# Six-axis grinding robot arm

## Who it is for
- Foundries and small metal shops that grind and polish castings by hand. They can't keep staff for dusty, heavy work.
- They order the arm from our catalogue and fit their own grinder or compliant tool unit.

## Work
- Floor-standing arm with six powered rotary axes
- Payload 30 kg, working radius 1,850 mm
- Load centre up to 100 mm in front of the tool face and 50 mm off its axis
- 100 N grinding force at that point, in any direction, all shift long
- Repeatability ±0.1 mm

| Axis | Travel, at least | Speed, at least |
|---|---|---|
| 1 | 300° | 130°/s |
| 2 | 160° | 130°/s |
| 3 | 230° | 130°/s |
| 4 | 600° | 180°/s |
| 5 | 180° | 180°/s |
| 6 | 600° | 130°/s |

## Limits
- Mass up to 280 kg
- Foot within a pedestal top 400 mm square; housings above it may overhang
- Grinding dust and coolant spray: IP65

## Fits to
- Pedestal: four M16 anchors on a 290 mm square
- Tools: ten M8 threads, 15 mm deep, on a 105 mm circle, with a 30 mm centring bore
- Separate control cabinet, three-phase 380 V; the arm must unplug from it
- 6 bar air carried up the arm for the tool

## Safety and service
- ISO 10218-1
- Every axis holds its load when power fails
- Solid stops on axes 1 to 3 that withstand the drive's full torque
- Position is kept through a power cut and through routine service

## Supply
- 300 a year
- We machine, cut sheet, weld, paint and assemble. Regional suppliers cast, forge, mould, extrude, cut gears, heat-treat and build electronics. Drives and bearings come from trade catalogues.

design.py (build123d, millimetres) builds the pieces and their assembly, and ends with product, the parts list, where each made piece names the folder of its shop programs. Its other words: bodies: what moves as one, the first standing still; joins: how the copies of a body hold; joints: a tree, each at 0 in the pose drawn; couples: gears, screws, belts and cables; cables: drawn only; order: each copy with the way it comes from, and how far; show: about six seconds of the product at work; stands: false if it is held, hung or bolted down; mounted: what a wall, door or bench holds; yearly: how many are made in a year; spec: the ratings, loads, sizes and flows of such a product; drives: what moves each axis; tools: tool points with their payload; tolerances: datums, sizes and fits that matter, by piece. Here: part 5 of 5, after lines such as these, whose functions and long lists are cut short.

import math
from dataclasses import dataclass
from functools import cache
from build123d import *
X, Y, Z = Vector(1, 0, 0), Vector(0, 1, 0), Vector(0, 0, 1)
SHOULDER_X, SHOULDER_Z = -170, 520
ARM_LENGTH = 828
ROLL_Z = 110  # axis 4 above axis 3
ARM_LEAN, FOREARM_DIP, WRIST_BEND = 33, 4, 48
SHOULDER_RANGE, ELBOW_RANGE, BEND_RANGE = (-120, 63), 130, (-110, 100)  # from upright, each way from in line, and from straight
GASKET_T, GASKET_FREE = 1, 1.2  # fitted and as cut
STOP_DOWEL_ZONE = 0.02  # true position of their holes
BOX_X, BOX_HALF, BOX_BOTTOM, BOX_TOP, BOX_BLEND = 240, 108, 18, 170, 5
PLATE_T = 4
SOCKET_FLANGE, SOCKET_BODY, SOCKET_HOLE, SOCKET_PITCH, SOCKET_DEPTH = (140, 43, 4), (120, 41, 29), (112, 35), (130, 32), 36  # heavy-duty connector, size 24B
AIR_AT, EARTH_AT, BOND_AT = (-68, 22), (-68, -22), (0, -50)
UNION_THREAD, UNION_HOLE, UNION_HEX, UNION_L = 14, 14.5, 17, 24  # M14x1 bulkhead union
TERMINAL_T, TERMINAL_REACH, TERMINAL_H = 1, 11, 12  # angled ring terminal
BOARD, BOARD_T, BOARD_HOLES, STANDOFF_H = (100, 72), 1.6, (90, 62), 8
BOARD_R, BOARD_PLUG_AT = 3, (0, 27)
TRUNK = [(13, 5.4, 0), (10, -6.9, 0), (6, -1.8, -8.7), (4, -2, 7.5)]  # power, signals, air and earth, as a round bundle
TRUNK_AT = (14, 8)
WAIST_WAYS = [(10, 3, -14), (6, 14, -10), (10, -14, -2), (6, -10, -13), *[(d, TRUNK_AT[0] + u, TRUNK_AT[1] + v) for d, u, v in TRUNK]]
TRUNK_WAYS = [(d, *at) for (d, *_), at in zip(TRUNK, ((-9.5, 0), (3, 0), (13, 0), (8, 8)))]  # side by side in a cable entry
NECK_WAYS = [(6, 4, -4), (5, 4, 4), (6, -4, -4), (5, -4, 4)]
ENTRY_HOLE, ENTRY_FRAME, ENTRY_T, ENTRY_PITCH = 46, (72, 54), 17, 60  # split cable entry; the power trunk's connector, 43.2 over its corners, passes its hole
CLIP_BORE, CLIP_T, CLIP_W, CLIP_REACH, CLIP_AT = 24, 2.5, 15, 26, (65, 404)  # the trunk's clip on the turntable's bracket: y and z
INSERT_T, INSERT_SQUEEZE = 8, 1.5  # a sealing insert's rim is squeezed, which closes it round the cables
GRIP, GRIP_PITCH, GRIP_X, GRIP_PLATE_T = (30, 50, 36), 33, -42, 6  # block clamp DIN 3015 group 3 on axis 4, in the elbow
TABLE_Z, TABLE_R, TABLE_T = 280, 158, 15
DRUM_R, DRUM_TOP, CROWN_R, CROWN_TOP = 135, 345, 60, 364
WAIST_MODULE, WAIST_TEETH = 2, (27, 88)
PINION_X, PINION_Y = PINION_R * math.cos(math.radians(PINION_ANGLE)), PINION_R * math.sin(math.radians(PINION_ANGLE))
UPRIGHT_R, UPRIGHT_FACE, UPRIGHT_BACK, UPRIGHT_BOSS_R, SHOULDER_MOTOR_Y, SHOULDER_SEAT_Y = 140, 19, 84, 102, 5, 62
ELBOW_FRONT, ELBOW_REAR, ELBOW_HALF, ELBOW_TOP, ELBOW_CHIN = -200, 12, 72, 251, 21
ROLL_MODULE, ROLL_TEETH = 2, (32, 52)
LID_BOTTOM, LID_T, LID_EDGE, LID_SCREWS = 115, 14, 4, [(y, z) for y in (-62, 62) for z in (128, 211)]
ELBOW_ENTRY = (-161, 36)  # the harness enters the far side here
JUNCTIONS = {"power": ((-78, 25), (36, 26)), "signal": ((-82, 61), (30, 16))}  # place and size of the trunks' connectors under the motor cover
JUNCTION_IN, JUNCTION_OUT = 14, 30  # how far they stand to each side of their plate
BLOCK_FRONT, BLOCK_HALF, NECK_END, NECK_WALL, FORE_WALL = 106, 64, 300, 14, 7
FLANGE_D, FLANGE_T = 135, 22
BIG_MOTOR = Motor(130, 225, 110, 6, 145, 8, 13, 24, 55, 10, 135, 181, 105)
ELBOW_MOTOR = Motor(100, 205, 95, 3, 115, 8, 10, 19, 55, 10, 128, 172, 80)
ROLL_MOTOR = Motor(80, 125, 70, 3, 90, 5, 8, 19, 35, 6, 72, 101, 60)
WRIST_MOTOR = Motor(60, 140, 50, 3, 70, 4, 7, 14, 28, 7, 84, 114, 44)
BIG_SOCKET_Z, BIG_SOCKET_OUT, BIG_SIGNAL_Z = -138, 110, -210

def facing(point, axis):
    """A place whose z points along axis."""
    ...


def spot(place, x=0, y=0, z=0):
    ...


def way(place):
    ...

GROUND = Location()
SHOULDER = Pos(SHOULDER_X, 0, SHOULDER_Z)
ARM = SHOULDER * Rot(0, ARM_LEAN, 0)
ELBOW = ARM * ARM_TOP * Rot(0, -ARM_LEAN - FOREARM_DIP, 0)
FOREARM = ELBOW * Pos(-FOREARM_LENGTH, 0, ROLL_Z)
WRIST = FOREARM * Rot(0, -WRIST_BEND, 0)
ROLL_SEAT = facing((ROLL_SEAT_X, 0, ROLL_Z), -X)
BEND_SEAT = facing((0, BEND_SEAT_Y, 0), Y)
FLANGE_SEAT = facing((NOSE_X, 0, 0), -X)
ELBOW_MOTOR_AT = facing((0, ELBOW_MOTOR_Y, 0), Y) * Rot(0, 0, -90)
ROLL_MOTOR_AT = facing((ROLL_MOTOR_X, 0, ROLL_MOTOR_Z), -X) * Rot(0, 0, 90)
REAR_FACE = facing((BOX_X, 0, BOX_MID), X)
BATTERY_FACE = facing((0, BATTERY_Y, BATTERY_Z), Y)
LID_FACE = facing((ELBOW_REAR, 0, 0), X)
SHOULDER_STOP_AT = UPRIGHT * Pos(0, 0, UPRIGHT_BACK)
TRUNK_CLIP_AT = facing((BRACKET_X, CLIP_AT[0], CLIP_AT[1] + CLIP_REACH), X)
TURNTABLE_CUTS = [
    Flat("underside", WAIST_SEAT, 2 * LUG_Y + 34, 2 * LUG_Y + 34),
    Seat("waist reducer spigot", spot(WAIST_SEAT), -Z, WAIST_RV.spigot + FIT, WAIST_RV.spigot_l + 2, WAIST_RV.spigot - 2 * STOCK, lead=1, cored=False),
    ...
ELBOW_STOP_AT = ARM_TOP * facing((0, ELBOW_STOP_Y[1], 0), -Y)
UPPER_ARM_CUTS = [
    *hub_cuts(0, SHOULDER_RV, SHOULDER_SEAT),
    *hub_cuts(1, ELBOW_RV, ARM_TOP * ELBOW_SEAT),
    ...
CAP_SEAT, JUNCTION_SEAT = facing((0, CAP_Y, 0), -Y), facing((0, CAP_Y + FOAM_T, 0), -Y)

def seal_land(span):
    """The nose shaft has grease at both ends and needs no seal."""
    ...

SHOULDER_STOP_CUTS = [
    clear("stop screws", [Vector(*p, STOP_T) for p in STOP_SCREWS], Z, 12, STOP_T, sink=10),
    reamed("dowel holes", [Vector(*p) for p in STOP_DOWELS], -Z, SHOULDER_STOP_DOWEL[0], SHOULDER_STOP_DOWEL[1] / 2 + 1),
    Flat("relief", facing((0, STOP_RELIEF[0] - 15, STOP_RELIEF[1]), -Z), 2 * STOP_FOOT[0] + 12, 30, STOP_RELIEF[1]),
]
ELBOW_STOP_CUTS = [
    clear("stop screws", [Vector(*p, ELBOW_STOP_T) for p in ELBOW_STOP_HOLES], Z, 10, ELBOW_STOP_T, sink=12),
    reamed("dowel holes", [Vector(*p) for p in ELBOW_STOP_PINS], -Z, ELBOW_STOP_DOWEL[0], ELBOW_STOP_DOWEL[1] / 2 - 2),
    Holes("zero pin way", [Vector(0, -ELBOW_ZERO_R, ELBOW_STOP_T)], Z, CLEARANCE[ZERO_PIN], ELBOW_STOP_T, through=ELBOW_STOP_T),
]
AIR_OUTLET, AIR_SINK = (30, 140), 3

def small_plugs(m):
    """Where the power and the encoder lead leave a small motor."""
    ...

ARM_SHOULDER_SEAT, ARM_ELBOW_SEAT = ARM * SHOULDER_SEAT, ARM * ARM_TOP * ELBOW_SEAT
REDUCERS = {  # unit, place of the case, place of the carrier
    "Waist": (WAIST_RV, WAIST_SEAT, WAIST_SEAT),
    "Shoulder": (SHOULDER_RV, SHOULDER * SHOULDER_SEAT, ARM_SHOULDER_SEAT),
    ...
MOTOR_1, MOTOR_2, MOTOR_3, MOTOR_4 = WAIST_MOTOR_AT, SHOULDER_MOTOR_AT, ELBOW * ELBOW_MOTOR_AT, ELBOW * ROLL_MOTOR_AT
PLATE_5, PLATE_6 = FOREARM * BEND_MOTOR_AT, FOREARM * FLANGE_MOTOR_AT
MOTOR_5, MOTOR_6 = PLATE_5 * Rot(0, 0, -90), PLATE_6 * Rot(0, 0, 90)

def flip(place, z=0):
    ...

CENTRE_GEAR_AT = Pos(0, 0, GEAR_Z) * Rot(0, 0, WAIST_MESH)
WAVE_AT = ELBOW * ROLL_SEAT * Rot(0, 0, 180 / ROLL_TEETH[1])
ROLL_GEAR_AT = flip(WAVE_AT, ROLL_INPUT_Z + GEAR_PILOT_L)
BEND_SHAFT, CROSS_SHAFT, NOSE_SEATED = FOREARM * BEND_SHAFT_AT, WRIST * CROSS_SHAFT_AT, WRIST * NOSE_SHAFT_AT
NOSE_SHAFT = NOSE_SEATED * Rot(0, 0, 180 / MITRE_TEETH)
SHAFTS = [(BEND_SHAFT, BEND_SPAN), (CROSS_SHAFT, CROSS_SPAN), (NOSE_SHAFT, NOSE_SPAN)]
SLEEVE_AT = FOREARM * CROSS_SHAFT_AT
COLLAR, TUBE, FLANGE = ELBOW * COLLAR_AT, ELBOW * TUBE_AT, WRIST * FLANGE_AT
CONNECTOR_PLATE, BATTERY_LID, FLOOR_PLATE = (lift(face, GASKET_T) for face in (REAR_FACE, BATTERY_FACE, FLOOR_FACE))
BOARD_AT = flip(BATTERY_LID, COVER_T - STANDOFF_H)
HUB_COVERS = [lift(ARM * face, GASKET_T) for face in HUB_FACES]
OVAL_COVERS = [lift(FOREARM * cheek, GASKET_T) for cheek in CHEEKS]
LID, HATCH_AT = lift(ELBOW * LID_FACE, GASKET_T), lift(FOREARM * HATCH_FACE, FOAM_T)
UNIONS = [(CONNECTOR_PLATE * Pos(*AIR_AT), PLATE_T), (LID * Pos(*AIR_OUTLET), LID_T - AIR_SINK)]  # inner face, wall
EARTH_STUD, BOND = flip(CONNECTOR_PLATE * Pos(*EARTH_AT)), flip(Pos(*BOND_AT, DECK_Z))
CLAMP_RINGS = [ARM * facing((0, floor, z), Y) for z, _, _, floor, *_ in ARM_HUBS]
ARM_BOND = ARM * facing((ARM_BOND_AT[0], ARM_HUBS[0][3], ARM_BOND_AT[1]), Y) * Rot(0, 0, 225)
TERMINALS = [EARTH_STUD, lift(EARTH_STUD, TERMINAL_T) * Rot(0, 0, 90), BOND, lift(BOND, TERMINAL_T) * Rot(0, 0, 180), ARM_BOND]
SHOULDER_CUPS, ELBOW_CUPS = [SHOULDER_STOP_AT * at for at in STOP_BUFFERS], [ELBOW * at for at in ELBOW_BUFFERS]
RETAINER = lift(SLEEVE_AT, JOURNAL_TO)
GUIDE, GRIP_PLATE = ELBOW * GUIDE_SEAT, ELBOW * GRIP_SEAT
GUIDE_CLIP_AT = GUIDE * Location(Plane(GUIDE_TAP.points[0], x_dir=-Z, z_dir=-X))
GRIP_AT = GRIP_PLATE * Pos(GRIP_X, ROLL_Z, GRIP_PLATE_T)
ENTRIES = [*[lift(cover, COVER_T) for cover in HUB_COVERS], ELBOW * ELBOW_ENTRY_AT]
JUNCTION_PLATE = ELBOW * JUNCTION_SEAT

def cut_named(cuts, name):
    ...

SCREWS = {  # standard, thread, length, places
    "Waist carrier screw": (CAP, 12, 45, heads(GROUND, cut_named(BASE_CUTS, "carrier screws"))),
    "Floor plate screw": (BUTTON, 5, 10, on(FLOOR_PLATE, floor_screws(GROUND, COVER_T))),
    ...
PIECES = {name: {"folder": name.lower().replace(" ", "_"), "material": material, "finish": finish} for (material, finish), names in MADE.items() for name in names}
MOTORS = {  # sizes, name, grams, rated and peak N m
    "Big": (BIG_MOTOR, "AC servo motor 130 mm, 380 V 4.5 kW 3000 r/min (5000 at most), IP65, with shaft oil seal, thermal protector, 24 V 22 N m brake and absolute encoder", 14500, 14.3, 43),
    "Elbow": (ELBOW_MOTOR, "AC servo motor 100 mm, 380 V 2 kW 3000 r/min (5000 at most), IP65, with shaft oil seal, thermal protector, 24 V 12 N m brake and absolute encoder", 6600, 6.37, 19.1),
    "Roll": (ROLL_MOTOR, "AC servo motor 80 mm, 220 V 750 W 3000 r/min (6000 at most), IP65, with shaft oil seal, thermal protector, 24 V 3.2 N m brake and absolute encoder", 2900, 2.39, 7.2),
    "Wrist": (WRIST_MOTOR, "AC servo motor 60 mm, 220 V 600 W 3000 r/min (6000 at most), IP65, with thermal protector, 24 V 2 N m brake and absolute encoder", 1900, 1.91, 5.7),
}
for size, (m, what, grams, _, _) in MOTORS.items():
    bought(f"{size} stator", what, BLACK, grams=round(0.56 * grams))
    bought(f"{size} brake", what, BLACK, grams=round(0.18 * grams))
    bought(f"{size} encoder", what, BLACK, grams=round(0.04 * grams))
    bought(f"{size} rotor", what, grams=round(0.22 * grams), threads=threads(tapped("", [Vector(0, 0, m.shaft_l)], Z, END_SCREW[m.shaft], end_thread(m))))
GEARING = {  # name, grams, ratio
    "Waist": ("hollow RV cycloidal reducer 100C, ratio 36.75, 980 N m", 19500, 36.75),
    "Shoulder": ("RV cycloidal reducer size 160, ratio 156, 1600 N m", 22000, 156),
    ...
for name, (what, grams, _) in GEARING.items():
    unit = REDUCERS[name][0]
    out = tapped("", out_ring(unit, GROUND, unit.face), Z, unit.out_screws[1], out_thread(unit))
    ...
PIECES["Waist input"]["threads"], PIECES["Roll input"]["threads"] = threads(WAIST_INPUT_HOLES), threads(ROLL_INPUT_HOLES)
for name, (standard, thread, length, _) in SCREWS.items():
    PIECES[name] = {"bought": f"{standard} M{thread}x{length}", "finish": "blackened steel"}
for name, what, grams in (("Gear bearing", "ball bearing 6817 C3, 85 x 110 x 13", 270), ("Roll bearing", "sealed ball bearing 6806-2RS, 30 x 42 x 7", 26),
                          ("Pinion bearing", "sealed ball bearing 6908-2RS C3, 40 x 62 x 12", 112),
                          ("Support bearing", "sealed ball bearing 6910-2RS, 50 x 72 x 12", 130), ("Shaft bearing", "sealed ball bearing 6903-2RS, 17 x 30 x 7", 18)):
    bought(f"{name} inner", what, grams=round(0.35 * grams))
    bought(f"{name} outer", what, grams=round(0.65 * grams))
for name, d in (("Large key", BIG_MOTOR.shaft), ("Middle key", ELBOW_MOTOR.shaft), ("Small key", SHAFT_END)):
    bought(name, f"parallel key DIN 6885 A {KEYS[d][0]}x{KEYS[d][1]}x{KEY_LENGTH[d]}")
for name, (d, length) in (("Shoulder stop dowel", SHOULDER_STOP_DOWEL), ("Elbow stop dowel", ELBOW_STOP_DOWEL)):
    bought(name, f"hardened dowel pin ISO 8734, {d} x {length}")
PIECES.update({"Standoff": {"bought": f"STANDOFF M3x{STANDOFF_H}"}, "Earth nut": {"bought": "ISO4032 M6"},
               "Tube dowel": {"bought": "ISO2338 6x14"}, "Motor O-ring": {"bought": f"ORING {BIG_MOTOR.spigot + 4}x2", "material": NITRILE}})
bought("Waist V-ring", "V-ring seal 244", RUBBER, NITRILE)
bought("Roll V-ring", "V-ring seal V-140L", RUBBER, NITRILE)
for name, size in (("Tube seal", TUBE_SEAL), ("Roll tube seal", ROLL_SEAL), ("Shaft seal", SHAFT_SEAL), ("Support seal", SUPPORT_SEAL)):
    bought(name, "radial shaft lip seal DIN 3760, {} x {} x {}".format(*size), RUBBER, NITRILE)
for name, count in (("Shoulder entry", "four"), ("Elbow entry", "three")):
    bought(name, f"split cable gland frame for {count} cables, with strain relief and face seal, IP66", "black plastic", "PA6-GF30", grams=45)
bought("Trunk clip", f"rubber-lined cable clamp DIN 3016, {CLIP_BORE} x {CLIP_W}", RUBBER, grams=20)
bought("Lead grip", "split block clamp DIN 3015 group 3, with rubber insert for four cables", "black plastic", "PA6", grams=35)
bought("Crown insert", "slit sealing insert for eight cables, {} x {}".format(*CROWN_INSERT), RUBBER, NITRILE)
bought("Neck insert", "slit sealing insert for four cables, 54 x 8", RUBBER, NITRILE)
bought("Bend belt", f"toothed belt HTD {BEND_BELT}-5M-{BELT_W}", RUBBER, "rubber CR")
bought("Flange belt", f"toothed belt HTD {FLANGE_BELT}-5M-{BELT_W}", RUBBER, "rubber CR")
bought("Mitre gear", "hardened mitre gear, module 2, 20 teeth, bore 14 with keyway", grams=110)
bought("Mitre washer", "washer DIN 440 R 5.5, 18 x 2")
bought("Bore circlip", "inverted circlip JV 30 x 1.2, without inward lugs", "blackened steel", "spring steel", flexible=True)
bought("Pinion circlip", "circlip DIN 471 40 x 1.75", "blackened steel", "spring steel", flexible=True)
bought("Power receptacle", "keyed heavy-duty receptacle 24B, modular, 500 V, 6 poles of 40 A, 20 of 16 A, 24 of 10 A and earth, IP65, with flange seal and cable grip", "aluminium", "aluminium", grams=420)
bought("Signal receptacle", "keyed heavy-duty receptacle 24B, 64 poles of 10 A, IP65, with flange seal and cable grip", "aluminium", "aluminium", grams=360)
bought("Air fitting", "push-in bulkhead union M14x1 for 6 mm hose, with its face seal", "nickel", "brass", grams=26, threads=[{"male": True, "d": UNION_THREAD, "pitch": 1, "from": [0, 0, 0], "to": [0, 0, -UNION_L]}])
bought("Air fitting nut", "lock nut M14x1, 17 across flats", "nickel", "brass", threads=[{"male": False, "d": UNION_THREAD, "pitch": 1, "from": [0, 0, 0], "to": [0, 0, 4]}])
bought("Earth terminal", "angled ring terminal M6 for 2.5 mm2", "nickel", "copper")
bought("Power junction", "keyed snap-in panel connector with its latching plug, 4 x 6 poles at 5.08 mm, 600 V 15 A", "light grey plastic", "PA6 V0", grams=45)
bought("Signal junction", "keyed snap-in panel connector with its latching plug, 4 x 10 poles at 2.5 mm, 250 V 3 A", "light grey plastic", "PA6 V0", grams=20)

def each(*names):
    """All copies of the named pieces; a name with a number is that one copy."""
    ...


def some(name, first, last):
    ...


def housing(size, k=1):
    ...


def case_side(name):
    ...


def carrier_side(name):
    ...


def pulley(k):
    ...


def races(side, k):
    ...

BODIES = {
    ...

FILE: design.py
    "elbow": each("Elbow housing", "Motor cover", "Motor cover screw", "Motor cover gasket", "Window plug", "Elbow entry-2", "Lid gasket", "Elbow lid", "Lid screw", "Air fitting-2", "Air fitting nut-2",
                  "Elbow motor screw", "Roll motor screw", "Roll bearing outer", "Roll tube seal", "Junction plate", "Power junction", "Signal junction", "Junction screw",
                  "Elbow buffer", "Elbow buffer screw", "Loop guide", "Loop guide screw", "Trunk clip-2", "Trunk clip screw-2", "Grip plate", "Grip plate screw", "Lead grip", "Lead grip screw")
             + some("Entry screw", 5, 6) + some("Grease plug", 6, 8) + case_side("Elbow") + case_side("Roll") + housing("Elbow") + housing("Roll"),
    "forearm": each("Forearm", "Roll collar", "Roll collar screw", "Roll V-ring", "Roll tube", "Roll bearing inner", "Forearm tube", "Tube screw", "Tube dowel-1", "Tube dowel-2", "Neck screw", "Neck insert", "Hatch gasket",
                    "Hatch", "Hatch screw", "Oval gasket-1", "Oval gasket-2", "Oval cover-1", "Oval cover-2", "Oval cover screw", "Motor plate-1", "Motor plate-2", "Motor plate screw", "Wrist motor screw", "Bend belt",
                    "Flange belt", "Bend cartridge", "Bend carrier screw", "Bore circlip-1", "Shaft seal-1", "Support bearing outer", "Support sleeve", "Support seal", "Support retainer", "Sleeve screw", "Zero plug", "Grease plug-9")
               + carrier_side("Roll") + carrier_side("Bend") + housing("Wrist", 1) + housing("Wrist", 2) + races("outer", 1),
    "wrist": each("Wrist body", "Seal ring", "Cross cartridge", "Cross cartridge screw", "Nose cartridge", "Nose cartridge screw", "Bore circlip-2", "Bore circlip-3", "Support bearing inner", "Shaft seal-2")
             + some("Grease plug", 10, 11) + case_side("Bend") + case_side("Flange") + races("outer", 2) + races("outer", 3),
    "flange": each("Tool flange", "Tool flange screw", "Grease plug-12") + carrier_side("Flange"),
    "centre gear": each("Centre gear", "Waist input", "Centre gear screw", "Gear bearing inner"),
    "waist rotor": each("Big rotor-1", "Large key-1", "Waist pinion", "Waist pinion washer", "Waist pinion screw", "Pinion bearing inner", "Pinion circlip"),
    "shoulder rotor": each("Big rotor-2", "Large key-2", "Shoulder input", "Shoulder input screw"),
    "elbow rotor": each("Elbow rotor", "Middle key-1", "Elbow input", "Elbow input screw"),
    "roll gear": each("Roll gear", "Roll input", "Roll gear screw"),
    "roll rotor": each("Roll rotor", "Middle key-2", "Roll pinion", "Roll pinion washer", "Roll pinion screw"),
    "bend shaft": each("Bend shaft", "Bend input", "Bend input screw", "Small key-5") + pulley(2) + races("inner", 1),
    "bend rotor": each("Wrist rotor-1") + pulley(1),
    "nose shaft": each("Nose shaft", "Flange input", "Flange input screw", "Small key-7", "Small key-8", "Mitre gear-2", "Mitre washer-2", "Mitre screw-2") + races("inner", 3),
    "cross shaft": each("Cross shaft", "Small key-6", "Mitre gear-1", "Mitre washer-1", "Mitre screw-1") + pulley(4) + races("inner", 2),
    "flange rotor": each("Wrist rotor-2") + pulley(3),
}


def hinge(name, parent, child, place, span=None):
    joint = {"name": name, "type": "hinge", "on": parent, "moves": child, "at": list(spot(place)), "axis": list(way(place))}
    return joint | {"range": list(span)} if span else joint


ELBOW_FOLD = 90 + ARM_LEAN + FOREARM_DIP  # from the pose with forearm and upper arm in line
# The ranges are the controller's. Just beyond them an overrun is caught by post and dog (axis 1), the hub's two lugs on the block's cups (axis 2),
# the dog's cups on the arm's block (axis 3) and the forearm's pads (axis 5). The post bears the drive's peak; a crash at full speed bends it in its socket, and it is then renewed.
# Each axis has a pair of reamed holes that take a pin at zero: arm ahead and upright, forearm level, wrist straight.
JOINTS = [
    hinge("waist", "base", "turntable", Pos(0, 0, TABLE_Z), (-170, 170)),
    hinge("shoulder", "turntable", "upper arm", ARM_SHOULDER_SEAT, [end - ARM_LEAN for end in SHOULDER_RANGE]),
    hinge("elbow", "upper arm", "elbow", ARM_ELBOW_SEAT, (ELBOW_FOLD - ELBOW_RANGE, ELBOW_FOLD + ELBOW_RANGE)),
    hinge("roll", "elbow", "forearm", ELBOW * ROLL_SEAT, (-360, 360)),
    hinge("bend", "forearm", "wrist", FOREARM * BEND_SEAT, [end + WRIST_BEND for end in BEND_RANGE]),
    hinge("flange", "wrist", "flange", WRIST * FLANGE_SEAT, (-360, 360)),
    *[hinge(body, parent, body, place) for body, parent, place in (
        ("centre gear", "turntable", CENTRE_GEAR_AT), ("waist rotor", "turntable", flip(MOTOR_1)), ("shoulder rotor", "turntable", MOTOR_2), ("elbow rotor", "elbow", MOTOR_3),
        ("roll gear", "elbow", WAVE_AT), ("roll rotor", "elbow", MOTOR_4), ("bend shaft", "forearm", BEND_SHAFT), ("bend rotor", "forearm", MOTOR_5),
        ("nose shaft", "wrist", NOSE_SHAFT), ("cross shaft", "wrist", CROSS_SHAFT), ("flange rotor", "forearm", MOTOR_6))],
]
RATIO = {name: ratio for name, (_, _, ratio) in GEARING.items()}


def through_unit(follower, joint, name, ratio, output="carrier"):
    return {"follows": follower, "drive": joint, "ratio": ratio, "between": [f"{name} input-1", f"{name} {output}-1"], "unit": True}


COUPLES = [
    through_unit("centre gear", "waist", "Waist", -RATIO["Waist"]),
    {"follows": "waist rotor", "drive": "centre gear", "ratio": -WAIST_TEETH[1] / WAIST_TEETH[0], "between": ["Waist pinion-1", "Centre gear-1"]},
    through_unit("shoulder rotor", "shoulder", "Shoulder", RATIO["Shoulder"]),
    through_unit("elbow rotor", "elbow", "Elbow", -RATIO["Elbow"]),
    through_unit("roll gear", "roll", "Roll", -RATIO["Roll"]),
    {"follows": "roll rotor", "drive": "roll gear", "ratio": -ROLL_TEETH[1] / ROLL_TEETH[0], "between": ["Roll pinion-1", "Roll gear-1"]},
    through_unit("bend shaft", "bend", "Bend", 1 - RATIO["Bend"], "case"),
    {"follows": "bend rotor", "drive": "bend shaft", "between": ["Pulley-1", "Pulley-2"], "belt": "Bend belt-1"},
    through_unit("nose shaft", "flange", "Flange", RATIO["Flange"]),
    {"follows": "cross shaft", "drive": "nose shaft", "ratio": -1, "between": ["Mitre gear-1", "Mitre gear-2"]},
    {"follows": "flange rotor", "drive": "cross shaft", "between": ["Pulley-3", "Pulley-4"], "belt": "Flange belt-1"},
]


def drive(joint, size, k, ratio, efficiency, limits, speed, **more):
    """The lesser of what the motor gives through its gearing and what the reducer bears."""
    rated, peak = (round(min(torque * ratio * efficiency, limit)) for torque, limit in zip(MOTORS[size][3:], limits))
    return {"joint": joint, "by": [f"{size} stator-{k}", f"{size} rotor-{k}"], "rated": rated, "peak": peak, "speed": speed, "brake": True, **more}


DRIVES = [
    drive("waist", "Big", 1, RATIO["Waist"] * WAIST_TEETH[1] / WAIST_TEETH[0], 0.8, (980, 2450), 148),
    drive("shoulder", "Big", 2, RATIO["Shoulder"], 0.85, (1600, 4000), 148),
    drive("elbow", "Elbow", 1, RATIO["Elbow"], 0.85, (784, 1960), 148),
    drive("roll", "Roll", 1, RATIO["Roll"] * ROLL_TEETH[1] / ROLL_TEETH[0], 0.7, (153, 395), 222),
    drive("bend", "Wrist", 1, RATIO["Bend"] - 1, 0.8, (245, 612), 222),
    drive("flange", "Wrist", 2, RATIO["Flange"], 0.75, (58, 117), 148, **{"with": "bend"}),
]


# ---- Order of assembly ----
def put(copies, place=None, travel=60):
    """One step: the copies come in along the place's z, from in front of it."""
    step = {"put": each(copies) if isinstance(copies, str) else copies}
    return step | {"from": list(way(place)), "travel": travel} if place else step


def drive_in(name, first=1, last=None):
    _, _, length, places = SCREWS[name]
    return put(some(name, first, last or len(places)), places[first - 1], length + 5)


def fit_group(name, steps, place, travel):
    return [{"group": name, "steps": steps}, put([f"@{name}"], place, travel)]


def motor(size, k=1):
    return [*housing(size, k), f"{size} rotor-{k}"]


def reducer(name):
    return each(*[f"{name} {part}" for part in ("case", "case ring", "carrier", "main bearing", "output seal", "input")])


def lay_key(copy, hub):
    return put([copy], hub * Rot(0, 90, 0), 12)


def dowelled(name):
    """The dowel is pressed in on the bench, while an anvil reaches the carrier's back and spares the main bearings."""
    return [put(reducer(name)), put(f"{name} dowel", REDUCERS[name][2], 25)]


def close_face(name):
    return put(f"{name} O-ring", REDUCERS[name][2], 10)


def spindle(name, k, keys):
    """A shaft with its two bearings, held in its cartridge by a circlip, and its lip seal."""
    at, span = SHAFTS[k - 1]
    bearing = [[f"Shaft bearing {side}-{2 * k - n}" for side in ("inner", "outer")] for n in (1, 0)]
    rotor = [put(f"{name} shaft"), put(bearing[0], flip(at), 35), put(bearing[1], at, 35), lay_key(f"Small key-{keys[0]}", at)]
    seal = [put(f"Shaft seal-{k}", flip(at), 35)] * bool(seal_land(span))
    return [put(f"{name} cartridge"), *fit_group(f"{name} shaft", rotor, at, span + 40), put(f"Bore circlip-{k}", at, 30), *seal, lay_key(f"Small key-{keys[1]}", at)]


def mitre(k, at):
    return [put(f"Mitre gear-{k}", flip(at), 30), put(f"Mitre washer-{k}", flip(at), 10), drive_in("Mitre screw", k, k)]


def wrist_drive(k, belt, plate_at, motor_at):
    pulleys = (2 * k - 1, 2 * k)
    return [*fit_group(f"wrist motor {k}", [put(f"Motor plate-{k}"), put(motor("Wrist", k), flip(plate_at), 40), drive_in("Wrist motor screw", 4 * k - 3, 4 * k), lay_key(f"Small key-{pulleys[0]}", motor_at)], plate_at, 190),
            drive_in("Motor plate screw", 4 * k - 3, 4 * k), put(some("Pulley", *pulleys), plate_at, 45), put(belt, plate_at, 40), put(some("Pulley washer", *pulleys), plate_at, 20), drive_in("Pulley screw", *pulleys)]


def plug_in(*numbers):
    return [drive_in("Grease plug", k, k) for k in numbers]


def cups(name, places):
    return [step for k, at in enumerate(places, 1) for step in (put(f"{name} buffer-{k}", at, 10), drive_in(f"{name} buffer screw", k, k))]


def union(k):
    at = UNIONS[k - 1][0]
    return [put(f"Air fitting-{k}", at, UNION_L + 5), put(f"Air fitting nut-{k}", flip(at), UNION_L)]


UP, DOWN = GROUND, flip(GROUND)
GRIP_WAY_OUT = [(-25, -2, 0), (0, 0, 85), (130, 0, 0)]  # through the opening of the elbow's lid
CASE_AT = {name: at for name, (_, at, _) in REDUCERS.items()}
# Left out of the order: the grease and axis 4's oil; the shims that set the mitre gears' backlash; liquid gasket under the adapter, motors 3 and 4, the cartridges and the sleeve; and the harness.
# That is drawn from the base, plugs first, through each hub cover and gasket as these go on, and into the elbow; the split entries, inserts and clips then close round it.
# The wrist's four leads are laid in their grip before it goes into the elbow. The centre gear's bearing is warmed on to the gear, and slides into the turntable.
# Motors 5 and 6 are plugged in through the hand holes in the cheeks.
# The input gears of the solid reducers come in with their units here, but are really keyed to their shafts first
ORDER = [
    put("Base"), put("Waist tube", DOWN, 380), put("Stop post", UP), drive_in("Stop post screw"), *plug_in(1),
    *fit_group("turntable", [
        put("Turntable"), put("Tube seal", DOWN, 90),
        *fit_group("waist gearing", [*dowelled("Waist"), put("Centre gear", UP), drive_in("Centre gear screw"), put(each("Gear bearing inner", "Gear bearing outer"), UP, 30)], DOWN, 90),
        drive_in("Waist case screw"), close_face("Waist"), put("Waist V-ring", DOWN, 20), put("Stop dog", DOWN), drive_in("Dog screw")], UP, 170),
    drive_in("Waist carrier screw"), put("Crown insert", UP, 20), put("Crown ring", UP, 15), drive_in("Crown screw"), put("Motor adapter", UP),
    *fit_group("waist motor", [put(motor("Big", 1)), put("Motor O-ring-1", MOTOR_1, 70), lay_key("Large key-1", MOTOR_1),
                               *fit_group("waist pinion", [put("Waist pinion"), put(each("Pinion bearing inner", "Pinion bearing outer"), UP, 80), put("Pinion circlip", UP, 70)], MOTOR_1, 60),
                               put("Waist pinion washer", MOTOR_1, 30), drive_in("Waist pinion screw")], UP, 140),
    drive_in("Waist motor screw"), *fit_group("shoulder gearing", dowelled("Shoulder"), CASE_AT["Shoulder"], 90), drive_in("Shoulder case screw"),
    *fit_group("shoulder motor", [put(motor("Big", 2)), put("Motor O-ring-2", MOTOR_2, 70), lay_key("Large key-2", MOTOR_2)], flip(MOTOR_2), 120),
    drive_in("Shoulder motor screw"), drive_in("Shoulder input screw"), *plug_in(2, 3),
    put("Shoulder stop dowel", SHOULDER_STOP_AT, 30), *fit_group("shoulder stop", [put("Shoulder stop"), *cups("Shoulder", SHOULDER_CUPS)], SHOULDER_STOP_AT, 60), drive_in("Shoulder stop screw"), close_face("Shoulder"),
    put("Upper arm", ARM_SHOULDER_SEAT, 80), put("Shoulder clamp ring", CLAMP_RINGS[0], 70), drive_in("Shoulder carrier screw"),
    put("Elbow stop dowel", ARM * ELBOW_STOP_AT, 30), put("Elbow stop", ARM * ELBOW_STOP_AT), drive_in("Elbow stop screw"),
    *fit_group("elbow", [
        put("Elbow housing"), *cups("Elbow", ELBOW_CUPS),
        {"group": "lead grip", "steps": [put("Grip plate"), put("Lead grip", GRIP_AT, 20), drive_in("Lead grip screw")]},
        {"put": ["@lead grip"], "path": [list(spot(ELBOW, *move) - spot(ELBOW)) for move in GRIP_WAY_OUT]}, drive_in("Grip plate screw"),
        *fit_group("elbow motor", [put(motor("Elbow")), lay_key("Middle key-1", MOTOR_3)], flip(MOTOR_3), 170), drive_in("Elbow motor screw"),
        *fit_group("elbow gearing", dowelled("Elbow"), CASE_AT["Elbow"], 80), drive_in("Elbow case screw"), drive_in("Elbow input screw"), close_face("Elbow"),
        put(each("Roll bearing inner", "Roll bearing outer"), CASE_AT["Roll"], 160), put("Roll tube seal", CASE_AT["Roll"], 160),
        *fit_group("roll gearing", [*dowelled("Roll"), put("Roll gear", ROLL_GEAR_AT, 30), drive_in("Roll gear screw")], CASE_AT["Roll"], 130), drive_in("Roll case screw"), close_face("Roll"),
        *fit_group("roll motor", [put(motor("Roll")), lay_key("Middle key-2", MOTOR_4), put("Roll pinion", MOTOR_4, 40), put("Roll pinion washer", MOTOR_4, 10), drive_in("Roll pinion screw")], LID, 180),
        drive_in("Roll motor screw"), *plug_in(6, 7, 8),
        *fit_group("roll collar", [put("Roll collar"), put("Roll tube", COLLAR, 200), put("Roll V-ring", flip(COLLAR), 150)], COLLAR, 160), drive_in("Roll collar screw")], flip(ARM_ELBOW_SEAT), 80),
    put("Elbow clamp ring", CLAMP_RINGS[1], 70), drive_in("Elbow carrier screw"), *plug_in(4, 5),
    put("Tube dowel-1", TUBE, 20), put("Forearm tube", TUBE), drive_in("Tube screw"), put("Tube dowel-2", TUBE, 20), put("Forearm", TUBE), drive_in("Neck screw"), *plug_in(9),
    put("Neck insert", HATCH_AT, 400), put("Hatch gasket", HATCH_AT, 200), put("Hatch", HATCH_AT, 200), drive_in("Hatch screw"),
    *fit_group("wrist", [
        put("Wrist body"), *fit_group("nose spindle", spindle("Nose", 3, (8, 7)) + mitre(2, NOSE_SHAFT), NOSE_SHAFT, 160), drive_in("Nose cartridge screw"),
        *fit_group("flange gearing", dowelled("Flange"), CASE_AT["Flange"], 70), put("Seal ring", FLANGE, 40), drive_in("Flange case screw"), drive_in("Flange input screw"), close_face("Flange"),
        put("Tool flange", FLANGE, 30), drive_in("Tool flange screw"), *plug_in(10, 11, 12),
        put(reducer("Bend"), CASE_AT["Bend"], 70), drive_in("Bend case screw"), close_face("Bend")], HATCH_AT, 180),
    *fit_group("bend spindle", spindle("Bend", 1, (2, 5)), BEND_SHAFT, 80), drive_in("Bend carrier screw"), drive_in("Bend input screw"),
    *fit_group("cross spindle", spindle("Cross", 2, (4, 6)) + mitre(1, CROSS_SHAFT), CROSS_SHAFT, 120), drive_in("Cross cartridge screw"),
    *fit_group("support", [put("Support sleeve"), put(each("Support bearing inner", "Support bearing outer"), SLEEVE_AT, 20), put("Support seal", flip(SLEEVE_AT), 20)], SLEEVE_AT, 60),
    put("Support retainer", RETAINER, 40), drive_in("Sleeve screw"), drive_in("Zero plug"),
    *wrist_drive(1, "Bend belt", PLATE_5, MOTOR_5), *wrist_drive(2, "Flange belt", PLATE_6, MOTOR_6),
    *[step for k, at in enumerate(OVAL_COVERS) for step in (put(f"Oval gasket-{k + 1}", at, 30), put(f"Oval cover-{k + 1}", at, 30), drive_in("Oval cover screw", 6 * k + 1, 6 * k + 6))],
    put("Trunk clip-1", TRUNK_CLIP_AT, 40), drive_in("Trunk clip screw", 1, 1), put("Earth terminal-5", ARM_BOND, 70), drive_in("Bonding screw", 2, 2),
    *[step for k, (name, at) in enumerate(zip(("Shoulder", "Elbow"), HUB_COVERS)) for step in (put(f"{name} gasket", at, 20), put(f"{name} cover", at, 20), drive_in("Hub cover screw", 6 * k + 1, 6 * k + 6))],
    *fit_group("junction", [put("Junction plate"), put(each("Power junction", "Signal junction"), flip(JUNCTION_PLATE), 40)], JUNCTION_PLATE, 130), drive_in("Junction screw"),
    put(["Shoulder entry-1", "Elbow entry-1", "Elbow entry-2"], ENTRIES[0], 20), drive_in("Entry screw"),
    put("Loop guide", GUIDE, 20), drive_in("Loop guide screw"), put("Trunk clip-2", GUIDE_CLIP_AT, 40), drive_in("Trunk clip screw", 2, 2),
    put("Lid gasket", LID, 20), *fit_group("elbow lid", [put("Elbow lid"), *union(2)], LID, 40), drive_in("Lid screw"),
    put("Motor cover gasket", JUNCTION_PLATE, 130), *fit_group("motor cover", [put("Motor cover"), put("Window plug", flip(ELBOW))], JUNCTION_PLATE, 130), drive_in("Motor cover screw"),
    put("Earth terminal-3", BOND, 190), put("Earth terminal-4", BOND, 190), drive_in("Bonding screw", 1, 1), put("Connector gasket", REAR_FACE, 20),
    *fit_group("connector plate", [put("Connector plate"), put(each("Power receptacle", "Signal receptacle"), REAR_FACE, 30), drive_in("Receptacle screw"), *union(1), drive_in("Earth screw"),
                                   *[put(copy, EARTH_STUD, 20) for copy in ("Earth terminal-1", "Earth terminal-2", "Earth nut")]], REAR_FACE, 40),
    drive_in("Connector plate screw"), put("Battery gasket", BATTERY_FACE, 20),
    *fit_group("battery cover", [put("Battery cover"), put("Standoff", BATTERY_FACE, 15), put("Backup board", BOARD_AT, 20), drive_in("Board screw")], BATTERY_FACE, 60),
    drive_in("Battery cover screw"), put("Floor gasket", DOWN, 20), put("Floor plate", DOWN, 20), drive_in("Floor plate screw"),
]
JOINS = [
    ["Waist tube-1", "Base-1", "press"], ["Roll tube-1", "Roll collar-1", "press"], ["Tube seal-1", "Turntable-1", "press"],
    ["Crown insert-1", "Turntable-1", "press"], ["Neck insert-1", "Forearm-1", "press"],
    ["Roll tube seal-1", "Elbow housing-1", "press"], ["Shaft seal-1", "Bend cartridge-1", "press"], ["Shaft seal-2", "Cross cartridge-1", "press"], ["Support seal-1", "Support sleeve-1", "press"],
    ["Window plug-1", "Motor cover-1", "glue"],
    ["Power junction-1", "Junction plate-1", "snap"], ["Signal junction-1", "Junction plate-1", "snap"],
    ["Waist V-ring-1", "Waist case-1", "press"], ["Roll V-ring-1", "Roll collar-1", "press"],  # stretched on
    ["Gear bearing inner-1", "Centre gear-1", "press"], ["Pinion bearing inner-1", "Waist pinion-1", "press"], ["Roll bearing outer-1", "Elbow housing-1", "press"],
    ["Support bearing outer-1", "Support sleeve-1", "press"], ["Tube dowel-1", "Roll collar-1", "press"], ["Tube dowel-2", "Forearm tube-1", "press"],
    *[[f"{name} dowel-1", f"{name} carrier-1", "press"] for name, (unit, *_) in REDUCERS.items() if unit.dowel],
    *[[copy, f"{name} shaft-1", "press"] for k, name in enumerate(("Bend", "Cross", "Nose"), 1) for copy in races("inner", k)],
    *[[copy, "Battery cover-1", "press"] for copy in each("Standoff")],  # self-clinching
]


# ---- Harness ----
CABLE_BEND, LOOP_BEND = 3.2, 55  # a cable's bend radius in diameters; that of the trunk's open loops
SHOULDER_LOOP_Y, ELBOW_LOOP, GUIDE_LEAD = 310, [(0, 330, 0), (-85, 345, 190)], 90  # the loop of axis 3 arches behind the elbow box, and comes to the guide from so far out
ARM_RUN = [(166, 0), (172, 130), (198, 300), (198, 560), (171, 715), (166, ARM_LENGTH)]  # y and z of the trunk in the upper arm
COIL_R, COIL_PITCH, COIL_TURNS, COIL_STAGGER = 35, 18, 3, 2  # the slack of axis 4, in the forearm tube; neighbouring leads lie so far inside and outside that radius
COIL_END, COIL_END_TURN, COIL_RISE_TURN = 25, 50, 80  # each end is drawn out so far along the axis; degrees over which it is, and over which it leaves the middle
COIL_LEAD, COIL_LEAD_TURN = 5, 4  # length and degrees of its lead-ins

PIN_X, FAN_X, LANE_X = BOX_X + GASKET_T + PLATE_T - SOCKET_DEPTH, 175, 60  # the cables leave the receptacles and fan out to the cone's wall
JUNCTION_BACK, JUNCTION_FRONT = (spot(JUNCTION_SEAT, z=z).Y for z in (-JUNCTION_IN, JUNCTION_OUT))
CROWN_GRIP, CLIP_GRIP = Pos(*TRUNK_AT, CROWN_TOP), facing((TRUNK_AT[0], *CLIP_AT), Y)
GUIDE_GRIP = ELBOW * facing(spot(ELBOW.inverse() * GUIDE_CLIP_AT, 0, -CLIP_REACH, -CLIP_BORE / 2), Y) * Rot(0, 0, -45)


def route(radius, *runs):
    """Body, point and heading along straight runs that are joined by arcs. runs: (body, frame, corner points)."""
    ends = [(body, spot(frame, *p)) for body, frame, points in runs for p in points]
    headings = [(b - a).normalized() for (_, a), (_, b) in zip(ends, ends[1:])]
    path = [(*ends[0], headings[0])]
    for (body, corner), u, v in zip(ends[1:], headings, headings[1:]):
        half = math.radians(u.get_angle(v)) / 2
        if half < 0.15:
            path.append((body, corner, (u + v).normalized()))
        else:
            crown = corner + (v - u).normalized() * radius * (1 / math.cos(half) - 1)
            path += [(body, corner - u * radius * math.tan(half), u), (body, crown, (u + v).normalized()), (body, corner + v * radius * math.tan(half), v)]
    return [*path, (*ends[-1], headings[-1])]


def beside(path, start, end):
    """One cable of a bundle that follows a path: from start to end, twisting evenly."""
    offsets, lengths, last = [start - path[0][1]], [0], end - path[-1][1]
    for (_, a, u), (_, b, v) in zip(path, path[1:]):
        offsets.append(offsets[-1] - (u + v) * (offsets[-1].dot(v) / (1 + u.dot(v))))
        lengths.append(lengths[-1] + (b - a).length)
    twist = math.atan2(offsets[-1].cross(last).dot(path[-1][2]), offsets[-1].dot(last))
    moved = []
    for (body, p, u), offset, length in zip(path, offsets, lengths):
        share = length / lengths[-1]
        turned_offset = offset * math.cos(share * twist) + u.cross(offset) * math.sin(share * twist)
        moved.append((body, p + turned_offset * (1 - share + share * last.length / offset.length), u))
    return moved


def cable(d, finish, path):
    return {"d": d, "finish": finish, "through": [[body, list(p), list(heading)] for body, p, heading in path]}


def lead(d, finish, body, frame, points):
    """A cable that stays on one body."""
    return cable(d, finish, route(CABLE_BEND * d, (body, frame, points)))


def from_rear(y, z, lane, reach, back, x=PIN_X):
    """From the connector plate along one side of the cone and round its front: the slack of axis 1."""
    return [(x, y, z), (FAN_X, y, z), (LANE_X, lane, z), (-reach, lane, z), (-reach, back, z)]


def riser(k, slack):
    """From the slack loop up the waist tube to the insert that holds it."""
    _, x, y = WAIST_WAYS[k]
    return ("base", GROUND, [*slack, (x, y, slack[-1][2])]), ("turntable", GROUND, [(x, y, CROWN_TOP - INSERT_T)])


def to_waist_motor(k, finish, slack, height, mouth):
    """Round the motor's side and straight into its socket."""
    d, x, y = WAIST_WAYS[k]
    side, out, top = BIG_MOTOR.side / 2 + d, max(mouth, BIG_MOTOR.side / 2) + 3.3 * d, spot(MOTOR_1, z=height).Z
    return cable(d, finish, route(CABLE_BEND * d, *riser(k, slack), ("turntable", GROUND, [(x, y, top - 50), (PINION_X - side, PINION_Y + side, top)]),
                                  ("turntable", MOTOR_1, [(out, side, height), (out, 0, height), (mouth, 0, height)])))


def to_shoulder_motor(k, finish, slack, height, mouth):
    """Up the motor's rear side and over into its socket."""
    d, x, y = WAIST_WAYS[k]
    side, out, along = BIG_MOTOR.side / 2 + d, max(mouth, BIG_MOTOR.side / 2) + 3.3 * d, SHOULDER_MOTOR_Y + height
    return cable(d, finish, route(CABLE_BEND * d, *riser(k, slack), ("turntable", GROUND, [(x, y, CROWN_TOP + 68), (SHOULDER_X + side, along, SHOULDER_Z - 55)]),
                                  ("turntable", SHOULDER, [(side, along, out), (0, along, out), (0, along, mouth)])))


def in_entry(n, k, z=ENTRY_T):
    """Where cable k of the trunk passes cable entry n."""
    return spot(ENTRIES[n], *TRUNK_WAYS[k][1:], z)


def to_shoulder(k, slack):
    """A cable of the trunk: up the waist tube, through the clip, and in an open loop into the shoulder's entry on axis 2."""
    d, u, v = TRUNK[k]
    to_clip = route(CABLE_BEND * TRUNK[0][0], ("turntable", CROWN_GRIP, [(0, 0, -INSERT_T), (0, 0, CLIP_AT[1] - CROWN_TOP)]), ("turntable", CLIP_GRIP, [(0, 0, -CLIP_W / 2)]))
    loop = route(LOOP_BEND, ("turntable", CLIP_GRIP, [(0, 0, CLIP_W / 2), (0, 0, SHOULDER_LOOP_Y - CLIP_AT[0])]), ("turntable", SHOULDER, [(0, SHOULDER_LOOP_Y, 0)]),
                 ("upper arm", ENTRIES[0], [(0, 0, ENTRY_T)]))
    return [*route(CABLE_BEND * d, *riser(4 + k, slack)), *beside(to_clip, spot(CROWN_GRIP, u, v, -INSERT_T), spot(CLIP_GRIP, u, v, -CLIP_W / 2))[1:],
            *beside(loop, spot(CLIP_GRIP, u, v, CLIP_W / 2), in_entry(0, k))]


def trunk(k, finish, slack, turn_y, *ending):
    """On up the arm, where it lies still between two entries; in an open loop from axis 3, over the arm's far face, to the guide; and down that into the elbow."""
    (d, u, v), x = TRUNK[k], ELBOW_ENTRY[0] - TRUNK_WAYS[k][1]
    in_arm = route(CABLE_BEND * TRUNK[0][0], ("upper arm", ENTRIES[0], [(0, 0, ENTRY_T)]), ("upper arm", ARM, [(0, *p) for p in ARM_RUN]), ("upper arm", ENTRIES[1], [(0, 0, ENTRY_T)]))
    loop = route(LOOP_BEND, ("upper arm", ENTRIES[1], [(0, 0, ENTRY_T)]), ("elbow", ELBOW, ELBOW_LOOP), ("elbow", GUIDE_GRIP, [(0, 0, GUIDE_LEAD), (0, 0, CLIP_W / 2)]))
    held = [("elbow", point, -way(GUIDE_GRIP)) for point in (spot(GUIDE_GRIP, u, v, -CLIP_W / 2), in_entry(2, k))]
    in_elbow = route(CABLE_BEND * d, ("elbow", ELBOW, [(x, ELBOW_HALF + ENTRY_T, ELBOW_ENTRY[1]), (x, turn_y, ELBOW_ENTRY[1]), *ending]))
    return cable(d, finish, [*to_shoulder(k, slack), *beside(in_arm, in_entry(0, k), in_entry(1, k))[1:], *beside(loop, in_entry(1, k), spot(GUIDE_GRIP, u, v, CLIP_W / 2))[1:],
                             *held, *in_elbow[1:]])


def into_junction(kind, y):
    x, z = JUNCTIONS[kind][0]
    return (x, y, z), (x, JUNCTION_BACK, z)


def from_junction(y, *places):
    """Out of a junction's plug and across, under the motor cover, by way of (x, z) places."""
    return [(places[0][0], JUNCTION_FRONT, places[0][1]), *[(x, y, z) for x, z in places]]


def into_elbow(y, turn_y, *places):
    """Likewise, and back in over motor 3."""
    return [*from_junction(y, *places), (places[-1][0], turn_y, places[-1][1])]


def to_elbow_motor(d, finish, k, start):
    plug = spot(ELBOW_MOTOR_AT, *small_plugs(ELBOW_MOTOR)[k])
    return lead(d, finish, "elbow", ELBOW, [*start, (plug.X, plug.Y, start[-1][2]), plug])


def to_roll_motor(d, finish, k, start):
    plug = spot(ROLL_MOTOR_AT, *small_plugs(ROLL_MOTOR)[k])
    return lead(d, finish, "elbow", ELBOW, [*start, plug - 3.3 * d * Z, plug])


def roll_coil(y, z):
    """One lead's three loose turns about axis 4, which open and close as the forearm rolls."""
    sweep, inner = 360 * COIL_TURNS - 2 * COIL_LEAD_TURN, math.hypot(y, z)

    def at(done):
        left = sweep - done
        r = inner + (COIL_R + math.copysign(COIL_STAGGER, y * z) - inner) * math.prod(1 - math.exp(-(end / COIL_RISE_TURN) ** 2) for end in (done, left))
        angle = math.atan2(z, y) + math.radians(COIL_LEAD_TURN + done)
        along = COIL_PITCH * left / 360 + COIL_END * (1 + math.exp(-done / COIL_END_TURN) - math.exp(-left / COIL_END_TURN))
        return Vector(NECK_END - 2 + COIL_LEAD + along, r * math.cos(angle), r * math.sin(angle))

    steps = [sweep * k / (24 * COIL_TURNS) for k in range(24 * COIL_TURNS + 1)]
    turns = [("forearm", spot(FOREARM, *at(done)), (spot(FOREARM, *at(done + 1)) - spot(FOREARM, *at(done - 1))).normalized()) for done in steps]
    return [("forearm", spot(FOREARM, at(0).X + COIL_LEAD, y, z), way(COLLAR)), *turns]


def to_wrist_motor(n, finish, motor_at, start, x):
    """Through the grip, the roll tube, the coil and the neck insert, and over the motors."""
    d, y, z = NECK_WAYS[n]
    plug = spot(FOREARM.inverse() * motor_at, *small_plugs(WRIST_MOTOR)[n % 2])
    lane, out = plug.Z + 3.3 * d, y * (6 if z < 0 else 1)  # the lower leads swing out past the upper ones
    to_grip = route(CABLE_BEND * d, ("elbow", ELBOW, [*start, (x, y, ROLL_Z + z), (GRIP_X - GRIP[0] / 2, y, ROLL_Z + z)]))
    to_plug = route(CABLE_BEND * d, ("forearm", FOREARM, [(NECK_END - 2, y, z), (NECK_END - 32, y, z), (NECK_END - 40, out, lane), (plug.X, plug.Y, lane), plug]))
    return cable(d, finish, [*to_grip, *roll_coil(y, z), *to_plug])


POWER, SIGNAL, HOSE, EARTH = "black rubber", "dark grey plastic", "blue plastic", "yellow plastic"
BIG_POWER, BIG_SIGNAL = (BIG_SOCKET_Z, BIG_MOTOR.side / 2 + 36), (BIG_SIGNAL_Z, BIG_MOTOR.cap_d / 2 + 5)
EARTH_IN, EARTH_OUT, BONDED, BOND_OUT, ARM_BONDED = (spot(at, TERMINAL_REACH, 0, TERMINAL_H) for at in TERMINALS)
AIR_IN, AIR_OUT = spot(CONNECTOR_PLATE, *AIR_AT, PLATE_T - UNION_L), spot(LID_FACE, *AIR_OUTLET, GASKET_T + LID_T - AIR_SINK - UNION_L)
BOARD_PLUG = spot(BOARD_AT, *BOARD_PLUG_AT, BOARD_T + 7)

# The cabinet, which is not part of the arm, feeds the two receptacles. Its two-channel stop circuit opens the contactor of all six servo drives and the brakes' relays.
# Its controller sets each ramp from the load's moment, so that no reducer's bearing is overloaded: 1 s to full speed for axis 2 with 30 kg at full stretch.
# It also limits motors 1 and 2 to the peak torques of their drives above, which they could exceed.
# Rails: three-phase 380 V from drives 1 to 3 (9.5, 9.5 and 4.3 A; three times that at peak); three-phase 220 V from drives 4 to 6 (4.8, 3.8 and 3.8 A, likewise);
# 24 V 4.5 A through a relay for each brake; 5 V 0.15 A from each drive to its encoder; 3.6 V from the backup board for the turn counters; protective earth; air at 6 bar.
# Motors 1 and 2: a cable each of 4 x 2.5 + 2 x 0.5 mm2 (phases, earth, brake) and a screened cable of four pairs (5 V, data, backup, thermal protector to the drive's trip input).
# Motors 3 to 6: a power trunk of 4 x 1 + 12 x 0.75 + 8 x 0.3 mm2 and a screened trunk of sixteen pairs to the two junctions, and from their plugs a power and a signal lead each.
# Power receptacle: the six phases of motors 1 and 2 (28.5 A at peak) on the 40 A poles, the other twelve (14.4 A at most) and their four earths on 16 A poles,
# the twelve brake cores on 10 A poles, the three 2.5 mm2 earths on its frame. Signal receptacle: 48 cores and three screens; the board's cores share the twelve backup poles, in twin crimps.
# Earth: 2.5 mm2 from the power receptacle to the stud in the connector plate, to the base's deck and on to the upper arm; turntable, elbow and forearm through their motors' earth cores.
# All are PUR torsion cables for 360 degrees a metre each way, gripped untwisted at mid-range and free from grip to grip:
# axis 1, receptacle to crown insert, 170 degrees in 0.6 m or more; axis 2, clip to entry, 92 in 0.5 m; axis 3, entry to the guide's clip, 130 in 0.43 m or more;
# axis 4, lead grip to neck insert, 0.8 m straight through and coiled, of which the coil takes 120 degrees by bending and leaves 240 to twist.
CABLES = [
    to_waist_motor(0, POWER, from_rear(-25, 78, -88, 60, -20), *BIG_POWER),
    to_waist_motor(1, SIGNAL, from_rear(-30, 130, -90, 48, 29), *BIG_SIGNAL),
    to_shoulder_motor(2, POWER, from_rear(35, 78, 75, 78, 0), *BIG_POWER),
    to_shoulder_motor(3, SIGNAL, from_rear(-20, 118, -70, 70, -20), *BIG_SIGNAL),
    trunk(0, POWER, from_rear(60, 61, 98, 59, 19), 20, *into_junction("power", -34)),
    trunk(1, SIGNAL, from_rear(55, 110, 90, 55, 22), 8, (-112, -22, 35), *into_junction("signal", -38)),
    trunk(2, HOSE, [AIR_IN, (FAN_X, AIR_IN.Y, AIR_IN.Z), (LANE_X, -85, 45), (-70, -85, 45), (-70, 0, 45)], 56,
          (-168, 14, 18), (-76, 14, 18), (-76, 14, 143), (-50, AIR_OUT.Y, 143), AIR_OUT - 20 * X, AIR_OUT),
    to_elbow_motor(7, POWER, 0, from_junction(-150, (-66, 17), (-60, 74))),
    to_elbow_motor(5, SIGNAL, 1, [*from_junction(-166, (-92, 58)), (-45, -166, 70)]),
    to_roll_motor(6, POWER, 0, [*into_elbow(-141, -58, (-88, 28), (-70, 68), (7, 58)), (-8, -57, 100), (-8, -52, 134)]),
    to_roll_motor(5, SIGNAL, 1, [*into_elbow(-135, -46, (-88, 65), (11, 69)), (-16, -48, 108), (-16, -42, 138)]),
    to_wrist_motor(0, POWER, MOTOR_6, into_elbow(-131, 4, (-76, 30), (-64, 63), (-3, 57)), -7),
    to_wrist_motor(1, SIGNAL, MOTOR_6, [*into_elbow(-128, -45, (-80, 65), (-18, 68)), (-5, -25, 114)], -5),
    to_wrist_motor(2, POWER, MOTOR_5, into_elbow(-124, -4, (-66, 24), (-60, 63), (-15, 56)), -7),
    to_wrist_motor(3, SIGNAL, MOTOR_5, [*into_elbow(-121, -42, (-72, 64), (-30, 66)), (-11, -35, 114)], -11),
    lead(4, SIGNAL, "base", GROUND, [BOARD_PLUG, BOARD_PLUG - 35 * Y, (-80, 70, 128), (-80, 35, 128), (40, 50, 128), (FAN_X, 25, 128), (PIN_X, 25, 128)]),  # the cover comes off with its board live
    lead(4, EARTH, "base", GROUND, [EARTH_IN, (190, EARTH_IN.Y, EARTH_IN.Z), (190, -30, 58), (PIN_X, -30, 58)]),
    lead(4, EARTH, "base", GROUND, [EARTH_OUT, (90, EARTH_OUT.Y, EARTH_OUT.Z), (BONDED.X, BONDED.Y, EARTH_OUT.Z), BONDED]),
    cable(4, EARTH, [*to_shoulder(3, [BOND_OUT, (BOND_OUT.X, BOND_OUT.Y, 95), (-100, BOND_OUT.Y, 95), (-100, 50, 95)]), ("upper arm", in_entry(0, 3, 0), -Y), ("upper arm", ARM_BONDED, -Y)]),
]


def dowel_pair(holes):
    """Both dowels of a stop share the crash load, so neither stands in a slot; their holes are held close instead."""
    return {"features": [{"at": list(p - holes.axis * holes.depth / 2), "size": "H7", "position": STOP_DOWEL_ZONE} for p in holes.points]}


TOLERANCES = {
    "Turntable": dowel_pair(cut_named(TURNTABLE_CUTS, "shoulder stop dowels")),
    "Shoulder stop": dowel_pair(cut_named(SHOULDER_STOP_CUTS, "dowel holes")),
    "Upper arm": dowel_pair(cut_named(UPPER_ARM_CUTS, "elbow stop dowels")),
    "Elbow stop": dowel_pair(cut_named(ELBOW_STOP_CUTS, "dowel holes")),
}
product = {
    "name": "Six-axis grinding robot arm, 30 kg, 1,850 mm",
    "yearly": 300,
    "pieces": PIECES,
    "bodies": BODIES,
    "joins": JOINS,
    "joints": JOINTS,
    "couples": COUPLES,
    "drives": DRIVES,
    "tools": [{"on": "Tool flange-1", "at": list(spot(FLANGE, z=FLANGE_T)), "payload_kg": 30}],
    "cables": CABLES,
    "order": ORDER,
    "tolerances": TOLERANCES,
    "stands": False,
    "mounted": ["Base-1"],
    "show": [
        {"move": {"waist": 35, "shoulder": -55, "elbow": 35, "bend": -20}, "seconds": 1.3},
        {"move": {"waist": 30, "shoulder": -70, "elbow": 42, "roll": 40, "bend": 0, "flange": -90}, "seconds": 0.8},
        {"move": {"waist": -30, "shoulder": -70, "elbow": 42, "roll": -40, "bend": 0, "flange": 280}, "seconds": 1.8, "steady": True},
        {"move": {"waist": -45, "shoulder": -35, "elbow": 65, "roll": 0, "bend": 90, "flange": 0}, "seconds": 1.1},
        {"move": {"waist": 0, "shoulder": 0, "elbow": 0, "bend": 0}, "seconds": 1.2},
    ],
    "spec": {"grams": 250000, "ip": 65, "mates": [["Base-1", "holes 290"], ["Tool flange-1", "PCD 105"]]},
}
